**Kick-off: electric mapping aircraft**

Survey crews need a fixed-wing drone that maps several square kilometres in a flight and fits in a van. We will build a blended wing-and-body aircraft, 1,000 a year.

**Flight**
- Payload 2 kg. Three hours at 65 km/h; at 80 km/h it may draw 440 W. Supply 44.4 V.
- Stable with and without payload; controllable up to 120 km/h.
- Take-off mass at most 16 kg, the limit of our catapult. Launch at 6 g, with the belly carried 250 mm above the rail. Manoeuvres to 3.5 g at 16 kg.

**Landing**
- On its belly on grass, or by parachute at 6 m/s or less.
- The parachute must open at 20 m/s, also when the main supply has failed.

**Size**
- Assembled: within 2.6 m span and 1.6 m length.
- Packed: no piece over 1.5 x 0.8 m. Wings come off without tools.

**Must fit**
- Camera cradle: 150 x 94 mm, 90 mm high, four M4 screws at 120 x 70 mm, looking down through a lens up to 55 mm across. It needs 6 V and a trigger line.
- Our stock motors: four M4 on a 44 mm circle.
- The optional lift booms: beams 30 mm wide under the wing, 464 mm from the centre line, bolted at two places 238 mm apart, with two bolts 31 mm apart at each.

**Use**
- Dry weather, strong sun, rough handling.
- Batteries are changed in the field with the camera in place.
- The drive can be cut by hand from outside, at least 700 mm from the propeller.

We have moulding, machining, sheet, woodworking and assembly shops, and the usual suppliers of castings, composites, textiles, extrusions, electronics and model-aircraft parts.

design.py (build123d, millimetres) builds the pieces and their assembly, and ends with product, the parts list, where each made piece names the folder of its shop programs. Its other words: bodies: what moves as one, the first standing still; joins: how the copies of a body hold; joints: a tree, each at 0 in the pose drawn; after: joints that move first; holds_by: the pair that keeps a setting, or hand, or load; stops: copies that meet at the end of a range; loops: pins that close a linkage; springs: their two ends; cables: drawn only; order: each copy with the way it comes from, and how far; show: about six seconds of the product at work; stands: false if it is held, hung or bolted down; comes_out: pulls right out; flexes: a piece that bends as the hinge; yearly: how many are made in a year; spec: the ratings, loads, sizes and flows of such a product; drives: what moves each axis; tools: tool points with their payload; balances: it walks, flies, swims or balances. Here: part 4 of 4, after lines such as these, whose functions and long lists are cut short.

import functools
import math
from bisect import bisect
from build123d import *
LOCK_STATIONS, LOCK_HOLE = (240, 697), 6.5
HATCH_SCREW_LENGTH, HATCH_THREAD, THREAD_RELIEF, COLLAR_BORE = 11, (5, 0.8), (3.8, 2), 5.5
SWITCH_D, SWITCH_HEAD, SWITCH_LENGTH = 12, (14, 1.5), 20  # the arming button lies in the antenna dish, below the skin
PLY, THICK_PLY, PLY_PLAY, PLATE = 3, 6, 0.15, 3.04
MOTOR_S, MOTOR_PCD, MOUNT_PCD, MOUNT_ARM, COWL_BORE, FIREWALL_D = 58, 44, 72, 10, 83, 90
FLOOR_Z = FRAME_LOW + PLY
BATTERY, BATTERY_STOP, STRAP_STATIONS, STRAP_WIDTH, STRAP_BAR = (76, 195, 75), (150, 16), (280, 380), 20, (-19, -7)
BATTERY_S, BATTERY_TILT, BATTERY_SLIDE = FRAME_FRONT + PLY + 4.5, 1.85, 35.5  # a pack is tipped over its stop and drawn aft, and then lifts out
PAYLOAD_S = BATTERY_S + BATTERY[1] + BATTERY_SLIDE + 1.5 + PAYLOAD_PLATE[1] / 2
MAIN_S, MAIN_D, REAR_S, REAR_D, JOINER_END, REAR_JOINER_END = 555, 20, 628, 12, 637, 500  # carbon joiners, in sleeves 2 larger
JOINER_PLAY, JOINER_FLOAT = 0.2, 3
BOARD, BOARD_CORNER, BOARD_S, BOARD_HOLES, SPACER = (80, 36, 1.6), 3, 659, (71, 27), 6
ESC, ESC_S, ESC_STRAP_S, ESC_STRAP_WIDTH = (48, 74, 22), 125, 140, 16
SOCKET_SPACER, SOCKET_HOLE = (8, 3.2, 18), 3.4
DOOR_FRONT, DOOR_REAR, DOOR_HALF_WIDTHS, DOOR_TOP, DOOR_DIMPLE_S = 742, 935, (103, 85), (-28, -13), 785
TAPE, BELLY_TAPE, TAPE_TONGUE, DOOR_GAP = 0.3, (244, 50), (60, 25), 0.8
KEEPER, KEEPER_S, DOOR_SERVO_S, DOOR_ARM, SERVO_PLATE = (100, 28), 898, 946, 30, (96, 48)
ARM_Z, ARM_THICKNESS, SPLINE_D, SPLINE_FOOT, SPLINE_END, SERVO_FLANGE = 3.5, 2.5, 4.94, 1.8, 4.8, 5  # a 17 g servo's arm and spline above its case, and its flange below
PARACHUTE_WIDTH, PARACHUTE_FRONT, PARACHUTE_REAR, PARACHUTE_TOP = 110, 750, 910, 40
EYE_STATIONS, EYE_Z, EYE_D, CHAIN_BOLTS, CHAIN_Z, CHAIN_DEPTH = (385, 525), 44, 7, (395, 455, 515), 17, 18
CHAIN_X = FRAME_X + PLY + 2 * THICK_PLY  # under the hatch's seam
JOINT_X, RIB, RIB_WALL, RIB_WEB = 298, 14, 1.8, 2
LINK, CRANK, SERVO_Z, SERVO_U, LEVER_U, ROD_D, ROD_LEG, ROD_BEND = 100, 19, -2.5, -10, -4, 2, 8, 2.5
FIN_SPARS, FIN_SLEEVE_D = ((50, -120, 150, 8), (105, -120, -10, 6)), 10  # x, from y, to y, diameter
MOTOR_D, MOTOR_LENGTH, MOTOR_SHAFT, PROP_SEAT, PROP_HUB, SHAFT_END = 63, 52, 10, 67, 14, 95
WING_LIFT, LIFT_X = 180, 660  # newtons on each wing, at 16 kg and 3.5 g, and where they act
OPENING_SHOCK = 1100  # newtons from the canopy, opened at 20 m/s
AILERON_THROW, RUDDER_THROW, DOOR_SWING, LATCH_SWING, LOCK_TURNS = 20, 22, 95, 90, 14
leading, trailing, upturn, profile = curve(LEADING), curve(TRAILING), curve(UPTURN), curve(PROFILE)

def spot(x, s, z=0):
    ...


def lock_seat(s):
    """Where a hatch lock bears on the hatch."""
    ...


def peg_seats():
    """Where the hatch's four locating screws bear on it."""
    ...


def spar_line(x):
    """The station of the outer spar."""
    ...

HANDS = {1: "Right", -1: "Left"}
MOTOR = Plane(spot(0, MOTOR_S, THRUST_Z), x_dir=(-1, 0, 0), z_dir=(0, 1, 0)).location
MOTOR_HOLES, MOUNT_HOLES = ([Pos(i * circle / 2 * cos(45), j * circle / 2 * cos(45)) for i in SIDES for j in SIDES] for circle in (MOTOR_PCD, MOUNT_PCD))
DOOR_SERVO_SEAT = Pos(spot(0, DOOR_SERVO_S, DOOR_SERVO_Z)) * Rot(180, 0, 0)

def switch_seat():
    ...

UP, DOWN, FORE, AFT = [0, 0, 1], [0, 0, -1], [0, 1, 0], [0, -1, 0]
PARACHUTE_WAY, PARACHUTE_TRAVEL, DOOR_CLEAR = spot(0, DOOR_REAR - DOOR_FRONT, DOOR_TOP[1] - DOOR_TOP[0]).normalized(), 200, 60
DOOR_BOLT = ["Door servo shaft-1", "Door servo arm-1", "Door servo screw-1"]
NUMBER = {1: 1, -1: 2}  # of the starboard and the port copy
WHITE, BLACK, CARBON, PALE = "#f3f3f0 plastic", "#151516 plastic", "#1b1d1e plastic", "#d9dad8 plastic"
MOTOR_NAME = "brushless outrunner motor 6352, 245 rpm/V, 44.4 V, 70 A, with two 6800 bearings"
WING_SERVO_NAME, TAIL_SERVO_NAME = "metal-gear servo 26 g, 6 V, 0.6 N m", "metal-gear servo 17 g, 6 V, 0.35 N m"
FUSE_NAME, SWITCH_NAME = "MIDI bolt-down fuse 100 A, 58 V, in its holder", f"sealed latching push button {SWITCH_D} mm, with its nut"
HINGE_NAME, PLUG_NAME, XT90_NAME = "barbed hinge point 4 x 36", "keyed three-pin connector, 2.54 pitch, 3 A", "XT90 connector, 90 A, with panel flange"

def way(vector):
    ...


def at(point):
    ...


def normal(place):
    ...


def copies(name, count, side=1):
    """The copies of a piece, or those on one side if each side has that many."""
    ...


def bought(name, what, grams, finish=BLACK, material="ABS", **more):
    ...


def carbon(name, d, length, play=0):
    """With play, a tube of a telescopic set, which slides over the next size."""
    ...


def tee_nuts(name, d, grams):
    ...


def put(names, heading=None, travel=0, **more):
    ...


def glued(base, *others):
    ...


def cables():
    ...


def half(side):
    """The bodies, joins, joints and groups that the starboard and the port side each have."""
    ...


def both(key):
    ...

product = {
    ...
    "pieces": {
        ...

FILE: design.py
        **{key: value for name, (_, start, end, d) in zip(("Fin spar", "Fin pin"), FIN_SPARS) for key, value in carbon(name, d, end - start).items()},
        **bought("Motor stator", MOTOR_NAME, 290, "blackened steel", "steel",
                 threads=[{"male": False, "d": 4, "pitch": 0.7, "from": way(hole.position), "to": way(hole.position + (0, 0, 6))} for hole in MOTOR_HOLES]),
        **bought("Motor bearing", MOTOR_NAME, 5, "steel", "steel"),
        **bought("Motor rotor", MOTOR_NAME, 220, "blackened steel", "steel", threads=[{"male": True, "d": 8, "pitch": 1.25, "from": [0, 0, PROP_SEAT + 10], "to": [0, 0, SHAFT_END - 1]}]),
        **bought("Propeller", "propeller 18 x 10 inch, glass-filled nylon", 85, "#77797b plastic", "PA6-GF30"),
        **bought("Speed controller", "brushless speed controller 12S, 120 A, with its current limit set to 70 A", 150, "aluminium", "aluminium"),
        **bought("Power module", "solid-state anti-spark power switch 60 V, 120 A, with current sensor", 55),
        **bought("Battery pack", "lithium pack 6S, 22.2 V, 30 Ah, with protection and thermistor", 2750, "#2f4f8f plastic"),
        **bought("Battery socket", XT90_NAME, 8, "yellow plastic", "PA6"), **bought("Battery plug", XT90_NAME, 7, "yellow plastic", "PA6"),
        **bought("Fuse holder", FUSE_NAME, 18, BLACK, "PA6"), **bought("Main fuse", FUSE_NAME, 4, "blue plastic", "PA6"),
        **bought("Regulator fuse", "mini blade fuse 5 A, 58 V, in a panel holder", 6, BLACK, "PA6"),
        **bought("Controller strap", f"hook-and-loop strap {ESC_STRAP_WIDTH} x 200", 3, material="fabric", flexible=True),
        **bought("Battery strap", f"hook-and-loop strap {STRAP_WIDTH} x 450", 6, material="fabric", flexible=True),
        **bought("Autopilot", "autopilot with inertial sensors and barometer, 5 V, 2.5 W", 60), **bought("Damping pad", "self-adhesive damping pad 4 thick", 3, material="foam"),
        **bought("Receiver", "radio control receiver, 5 V", 15), **bought("Telemetry radio", "telemetry radio, 5 V, 0.5 W", 25),
        **bought("Servo regulator", "regulator 60 V to 6 V, 10 A and 5 V, 3 A, with changeover to a backup pack", 45),
        **bought("Backup pack", "lithium pack 2S, 7.4 V, 0.85 Ah, with protection and thermistor", 50, "#2f4f8f plastic"),
        **bought("Arming switch", SWITCH_NAME, 6, threads=[{"male": True, "d": SWITCH_D, "pitch": 0.75, "from": [0, 0, 0], "to": [0, 0, -10]}]),
        **bought("Switch nut", SWITCH_NAME, 1, "brass", "brass", threads=[{"male": False, "d": SWITCH_D, "pitch": 0.75, "from": [0, 0, 0], "to": [0, 0, 2]}]),
        **bought("Payload socket", PLUG_NAME, 2, BLACK, "PA6"),
        **bought("Satellite receiver", "satellite receiver with compass, 5 V", 32),
        **bought("Board standoff", f"hexagon standoff M3 x {SPACER}, male and female", 0.9, "brass", "brass", threads=[
            {"male": True, "d": 3, "pitch": 0.5, "from": [0, 0, 0], "to": [0, 0, -6]}, {"male": False, "d": 3, "pitch": 0.5, "from": [0, 0, SPACER], "to": [0, 0, 1]}]),
        **bought("Parachute", "parachute 2.4 m, for 17 kg at 5.5 m/s, packed in its bag, with sprung pilot chute and four-leg harness", 480, "orange", "fabric"),
        **bought("Belly tape", f"cloth tape {BELLY_TAPE[1]} wide", 2, material="fabric", flexible=True),
        **bought("Hinge tape", f"cloth hinge tape {BELLY_TAPE[1]} wide", 2, material="fabric", flexible=True),
        **bought("Aileron servo", WING_SERVO_NAME, 24), **bought("Aileron servo arm", WING_SERVO_NAME, 2, PALE, "PA6"),
        **bought("Tail servo", TAIL_SERVO_NAME, 15), **bought("Tail servo arm", TAIL_SERVO_NAME, 2, BLACK, "PA6"),
        **bought("Door servo", TAIL_SERVO_NAME, 15.8),
        **bought("Door servo shaft", TAIL_SERVO_NAME, 1.2, "steel", "steel", threads=[{"male": False, "d": 2.5, "pitch": 0.45, "from": [0, 0, SPLINE_END], "to": [0, 0, SPLINE_END - 6]}]),
        **bought("Door servo arm", f"servo arm {DOOR_ARM} long, for a 25-tooth spline", 3, "aluminium", "aluminium"),
        **{f"{kind} hinge {part}": {"bought": HINGE_NAME, "grams": 0.3, "finish": WHITE, "material": "PA6"} for kind in ("Aileron", "Rudder") for part in ("fork", "eye")},
        **{f"{root} {part}": {"bought": PLUG_NAME, "grams": 2, "finish": BLACK, "material": "PA6"} for root in ("Wing", "Tail") for part in ("plug", "socket")},
        **bought("Rod keeper", f"push-on retaining clip for {ROD_D} mm rod", 0.1, PALE, "PA6"),
        **tee_nuts("Tee nut", 5, 3), **tee_nuts("Mount nut", 4, 1.3), **tee_nuts("Payload nut", 4, 1.3), "Lock washer": {"bought": "ISO7089 M6"},
        # the threads of the motor, its mount, the pegs, the sockets, the board and the door servo go in with thread locker
        "Peg screw": {"bought": "ISO7380 M2.5x6", "finish": "zinc steel"}, "Peg nut": {"bought": "ISO4032 M2.5"},
        "Motor screw": {"bought": "ISO4762 M4x8"}, "Mount screw": {"bought": "ISO4762 M4x10"}, "Chain bolt": {"bought": "ISO7380 M4x25"}, "Chain nut": {"bought": "ISO10511 M4"},
        "Socket screw": {"bought": "ISO4762 M3x30"}, "Socket nut": {"bought": "ISO4032 M3"},
        **bought("Socket spacer", "round spacer {} x {} x {}".format(*SOCKET_SPACER), 0.9, PALE, "PA6"),
        "Propeller washer": {"bought": "ISO7089 M8"}, "Propeller nut": {"bought": "ISO7040 M8"}, "Board screw": {"bought": "ISO7045 M3x6"}, "Board nut": {"bought": "ISO4032 M3"},
        "Door servo screw": {"bought": "ISO7380 M2.5x4", "finish": "zinc steel"},
        "Fin screw": {"bought": "TAPPING 2.2x19", "finish": "zinc steel"}, "Cuff screw": {"bought": "TAPPING 2.2x16", "finish": "blackened steel"}},
    "bodies": {"airframe": ["Lower body-1"], "propeller": ["Motor rotor-1", "Propeller-1", "Propeller washer-1", "Propeller nut-1"],
               "door": ["Parachute door-1", "Door keeper-1", *copies("Door horn", 2), "Hinge tape-1"], "door latch": DOOR_BOLT, "parachute": ["Parachute-1"],
               "hatch": ["Hatch-1", *copies("Lock collar", 2), *copies("Peg screw", 4), *copies("Peg nut", 4)],
               "main joiner": ["Main joiner-1"], "rear joiner": ["Rear joiner-1"], "hatch lock 1": ["Hatch screw-1"], "hatch lock 2": ["Hatch screw-2"], **half(1)["bodies"], **half(-1)["bodies"]},
    # What is changed in service is not bonded for good: the chin cover, the servo covers, the boom strips and the electronic units stick by tape that peels, and the servos
    # by hot melt, all listed as glue; the straps close by hook and loop, listed as tied
    "joins": [
        *glued("Lower body-1", "Upper body-1", "Chin cover-1", "Firewall-1", "Battery floor-1", "Main sleeve-1", "Rear sleeve-1", "Door servo plate-1", "Hinge tape-1", "Belly tape-1"),
        *glued("Upper body-1", "Top shell-1", "Satellite receiver-1", *copies("Lock plate", 2)), *glued("Front former-1", "Fuse holder-1", "Regulator fuse-1"),
        *glued("Parachute door-1", "Door keeper-1", *copies("Door horn", 2), "Hinge tape-1"), *glued("Door servo plate-1", "Door servo-1"),
        *([f"Tee nut-{n}", f"Lock plate-{n}", "press"] for n in (1, 2)), *([f"Lock washer-{n}", f"Lock plate-{n}", "glue"] for n in (1, 2)), *glued("Hatch-1", *copies("Lock collar", 2)),
        *([name, "Firewall-1", "press"] for name in copies("Mount nut", 4)), *([name, "Payload plate-1", "press"] for name in copies("Payload nut", 4)),
        *(join for rail in copies("Nose rail", 2) for join in glued(rail, "Firewall-1", "Controller shelf-1", "Front former-1")),
        *(join for plate in copies("Frame side", 2) for join in glued(plate, "Front former-1", "Rear former-1", "Battery floor-1", "Avionics tray-1", "Main sleeve-1", "Rear sleeve-1")),
        *glued("Controller shelf-1", "Speed controller-1", "Power module-1", "Fuse holder-1"), *glued("Battery floor-1", "Battery stop-1", "Payload plate-1"),
        *glued("Avionics tray-1", "Damping pad-1", "Receiver-1", "Telemetry radio-1", "Servo regulator-1", "Backup pack-1", "Payload socket-1"), *glued("Damping pad-1", "Autopilot-1"),
        *([belt, held, "tie"] for belt in copies("Battery strap", 2) for held in (*copies("Frame side", 2), *copies("Battery pack", 2))),
        *(["Controller strap-1", held, "tie"] for held in ("Controller shelf-1", "Speed controller-1")),
        *both("joins")],
    "joints": [
        {"name": "propeller", "type": "hinge", "on": "airframe", "moves": "propeller", "at": at(MOTOR.position), "axis": FORE},
        {"name": "door latch", "type": "hinge", "on": "airframe", "moves": "door latch", "at": at(DOOR_SERVO_SEAT.position), "axis": DOWN, "range": [0, LATCH_SWING]},
        {"name": "door", "type": "hinge", "on": "airframe", "moves": "door", "at": at(spot(0, DOOR_FRONT, profile(DOOR_FRONT)[3] - TAPE)), "axis": [1, 0, 0], "range": [0, DOOR_SWING],
         "flexes": "Hinge tape-1", "after": {"door latch": LATCH_SWING}, "holds_by": ["Door servo arm-1", "Door keeper-1"]},
        # The springs press the door open with 1.9 N m, and still with 1.4 N m at the end, where the air at 20 m/s gives 1 N m. The bag swings out with it,
        # and its pilot chute draws it aft off the door
        {"name": "parachute", "type": "slide", "on": "door", "moves": "parachute", "at": at(spot(0, (PARACHUTE_FRONT + PARACHUTE_REAR) / 2)), "axis": way(PARACHUTE_WAY),
         "range": [0, PARACHUTE_TRAVEL], "comes_out": True, "after": {"door latch": LATCH_SWING, "door": DOOR_CLEAR}, "holds_by": ["Parachute door-1", "Parachute-1"]},
        *({"name": f"hatch lock {n}", "type": "screw", "on": "airframe", "moves": f"hatch lock {n}", "at": at(lock_seat(s).position), "axis": way(normal(lock_seat(s))),
           "pitch": HATCH_THREAD[1], "range": [0, LOCK_TURNS * 360], "comes_out": True, "holds_by": [f"Lock collar-{n}", f"Hatch screw-{n}"]} for n, s in enumerate(LOCK_STATIONS, 1)),
        {"name": "hatch", "type": "slide", "on": "airframe", "moves": "hatch", "at": at(lock_seat(LOCK_STATIONS[0]).position), "axis": UP, "range": [0, 120], "comes_out": True,
         "after": {f"hatch lock {n}": LOCK_TURNS * 360 for n in (1, 2)}, "holds_by": "hand"},  # its two screws hold it shut; with them out, a hand lifts it off
        # the joiners float between the wings, so that neither can keep a latch from dropping in
        *({"name": name, "type": "slide", "on": "airframe", "moves": name, "at": at(spot(0, s)), "axis": [1, 0, 0], "range": [-JOINER_FLOAT, JOINER_FLOAT]}
          for name, s in (("main joiner", MAIN_S), ("rear joiner", REAR_S))),
        *both("joints")],
    "stops": both("stops"),
    "loops": both("loops"),
    "springs": both("springs"),
    "drives": [{"joint": "propeller", "by": ["Motor stator-1", "Motor rotor-1"], "rated": 1.6, "peak": 2.7, "speed": 54000},
               {"joint": "door latch", "by": ["Door servo-1", "Door servo shaft-1"], "rated": 0.18, "peak": 0.35, "speed": 500}, *both("drives")],
    # The payload, 150 x 94 and 90 high, stands 37 behind the packs, which are changed with it in place; it looks down a well in the belly
    "tools": [{"on": "Payload plate-1", "at": at(spot(0, PAYLOAD_S, FLOOR_Z + THICK_PLY)), "payload_kg": 2}],
    # 44.4 V: the two packs in series through their XT90 plugs, which isolate them. Two branches leave the sockets.
    # Drive, 70 A: the 100 A fuse, the power switch and the speed controller on 10 AWG, and three phases with bullet plugs to the motor. The controller limits
    # the current to 70 A, which gives 88 N of thrust at rest. The button on the back, 800 behind the propeller, works the power switch and so cuts
    # the drive whatever the autopilot does; it is pressed last, with the hatch shut, and first after landing.
    # Controls, 5 A: a fuse of their own, ahead of the drive's, and the regulator. If the packs fail it changes over to the backup pack, good for 20 minutes.
    # 6 V, 10 A: the regulator supplies the servo board; the five servos and the payload's socket each have a 2 A fuse there.
    # 5 V, 3 A: the regulator supplies the autopilot, and through it the receiver, the telemetry radio and the satellite receiver.
    # The autopilot reads the current sensor, and sends the throttle to the speed controller, and five servo pulses and the camera's trigger to the board.
    # A lead of two or more cores is drawn as one cable
    "cables": cables(),
    "order": [
        {"group": "frame", "steps": [
            put("Frame side-2"), put("Battery floor-1", (1, 0, 0), 20),
            {"group": "payload plate", "steps": [put("Payload plate-1"), put(copies("Payload nut", 4), DOWN, 12)]}, put("@payload plate", UP, 15), put("Battery stop-1", UP, 10),
            {"group": "front former", "steps": [
                put(copies("Battery socket", 2)), put(copies("Socket screw", 4), AFT, 35), put(copies("Socket spacer", 4), FORE, 30), put("Front former-1", FORE, 15), put(copies("Socket nut", 4), FORE, 10),
                put(["Fuse holder-1", "Regulator fuse-1"], FORE, 10), put("Main fuse-1", AFT, 12)]},
            put("@front former", FORE, 40), put("Rear former-1", (1, 0, 0), 20),
            {"group": "tray", "steps": [
                put("Avionics tray-1"), put(copies("Board standoff", 4), UP, 12), put(copies("Board nut", 4), DOWN, 10), put("Servo board-1", UP, 15), put(copies("Board screw", 4), UP, 12),
                put(["Damping pad-1", "Receiver-1", "Telemetry radio-1", "Servo regulator-1", "Backup pack-1", "Payload socket-1"], UP, 20), put("Autopilot-1", UP, 20)]},
            put("@tray", (1, 0, 0), 200), put("Frame side-1", (1, 0, 0), 20), put(["Main sleeve-1", "Rear sleeve-1"], (1, 0, 0), 400), *both("anchors"),
            {"group": "nose", "steps": [
                put("Firewall-1"), put(copies("Mount nut", 4), AFT, 10), put(copies("Nose rail", 2), AFT, 20), put("Controller shelf-1", UP, 20),
                put(["Speed controller-1", "Power module-1"], DOWN, 40), put("Controller strap-1", in_place="tied")]},
            put("@nose", FORE, 20)]},
        put("Lower body-1"), put("@frame", UP, 120),
        {"group": "door servo", "steps": [put("Door servo plate-1"), put(["Door servo-1", "Door servo shaft-1"], UP, 20), put("Door servo arm-1", DOWN, 15), put("Door servo screw-1", DOWN, 12)]},
        put("@door servo", UP, 50), put("Upper body-1", UP, 120),
        *(step for n, s in enumerate(LOCK_STATIONS, 1) for step in (
            {"group": f"lock {n}", "steps": [put(f"Lock plate-{n}"), put(f"Tee nut-{n}", -normal(lock_seat(s)), 12), put(f"Lock washer-{n}", normal(lock_seat(s)), 8)]}, put(f"@lock {n}", UP, 25))),
        {"group": "shell", "steps": [put("Top shell-1"), put("Arming switch-1", normal(switch_seat()), 30), put("Switch nut-1", -normal(switch_seat()), 25)]},
        put("@shell", UP, 90), put("Satellite receiver-1", DOWN, 130), put("Chin cover-1", DOWN, 70), *both("fittings"),
        {"group": "motor", "steps": [put("Motor mount-1"), put(["Motor stator-1", *copies("Motor bearing", 2), "Motor rotor-1"], FORE, 20), put(copies("Motor screw", 4), AFT, 15)]},
        put("@motor", FORE, 80), put(copies("Mount screw", 4), FORE, 80),
        {"group": "door", "steps": [put("Parachute door-1"), put(["Door keeper-1", *copies("Door horn", 2)], UP, 25), put("Hinge tape-1", DOWN, 30),
                                    *(put(f"{hand} door spring-1", (side, 0, 0), 12) for side, hand in HANDS.items()), put("Parachute-1", UP, 40)]},
        # the bolt swings clear while the door goes in; it is listed as pushed aside
        put("@door", DOWN, 130, aside={name: [0, -18, 0] for name in DOOR_BOLT}), put("Belly tape-1", DOWN, 30),
        put(["Main joiner-1", "Rear joiner-1"], (1, 0, 0), JOINER_END + JOINT_X + 20), *both("panels"),
        # the straps are looped round the frame's bars while the bay is empty, and closed over the packs
        put(copies("Battery pack", 2), turn={"at": at(spot(0, BATTERY_S, FLOOR_Z)), "axis": [1, 0, 0], "angle": -BATTERY_TILT}, path=[[0, -BATTERY_SLIDE, 1.2], [0, 0, 130]]),
        put(copies("Battery strap", 2), in_place="tied"), put(copies("Battery plug", 2), path=[[0, -16, 0], [0, 0, 50]]),
        {"group": "hatch", "steps": [put("Hatch-1"), *(step for n, seat in enumerate(peg_seats(), 1)
                                                       for step in (put(f"Peg screw-{n}", normal(seat), 12), put(f"Peg nut-{n}", -normal(seat), 10)))]},
        put("@hatch", UP, 40), put(copies("Lock collar", 2), UP, 10), *(put(f"Hatch screw-{n}", normal(lock_seat(s)), 20) for n, s in enumerate(LOCK_STATIONS, 1)),
        put("Propeller-1", FORE, 50), put("Propeller washer-1", FORE, 25), put("Propeller nut-1", FORE, 25)],
    "show": [
        {"move": {"propeller": 720}, "seconds": 0.8},
        {"move": {"propeller": 1800, "right aileron": AILERON_THROW, "left aileron": -AILERON_THROW}, "seconds": 0.7, "steady": True},
        {"move": {"propeller": 3240, "right aileron": -AILERON_THROW, "left aileron": AILERON_THROW}, "seconds": 0.9, "steady": True},
        {"move": {"propeller": 4320, "right aileron": 0, "left aileron": 0, "right ruddervator": -RUDDER_THROW, "left ruddervator": -RUDDER_THROW}, "seconds": 0.7, "steady": True},
        {"move": {"propeller": 5400, "right ruddervator": RUDDER_THROW, "left ruddervator": RUDDER_THROW}, "seconds": 0.7, "steady": True},
        {"move": {"propeller": 6120, "right ruddervator": RUDDER_THROW, "left ruddervator": -RUDDER_THROW}, "seconds": 0.5, "steady": True},
        {"move": {"propeller": 6840, "right ruddervator": 0, "left ruddervator": 0}, "seconds": 0.6},
        {"move": {"door latch": LATCH_SWING}, "seconds": 0.4}, {"move": {"door": DOOR_SWING}, "seconds": 0.6}, {"move": {"parachute": PARACHUTE_TRAVEL}, "seconds": 0.5}],
    # It balances 451 behind the nose, or 457 with payload, and its neutral point is at 480. The watts are those of fast cruise, 80 km/h, which lasts 2.4 hours;
    # at 65 km/h it takes 350 W, and three hours and the climb use 85 per cent of the packs' 1330 Wh.
    "spec": {"size": [2300, 1400, None], "grams": 13000, "volts": 44.4, "watts": 440, "run_hours": 3, "mates": [["Motor mount-1", f"PCD {MOTOR_PCD}"]],
             "loads": [*({"on": f"Outer spar-{n}", "newtons": WING_LIFT, "way": UP, "at": at(spot(side * LIFT_X, spar_line(LIFT_X)))} for side, n in NUMBER.items()),
                       *({"on": f"Chain plate-{n}", "newtons": OPENING_SHOCK / 4, "way": UP, "at": at(spot(side * (CHAIN_X + PLATE / 2), s, EYE_Z + EYE_D / 2))}
                         for side, n in NUMBER.items() for s in EYE_STATIONS)]}}
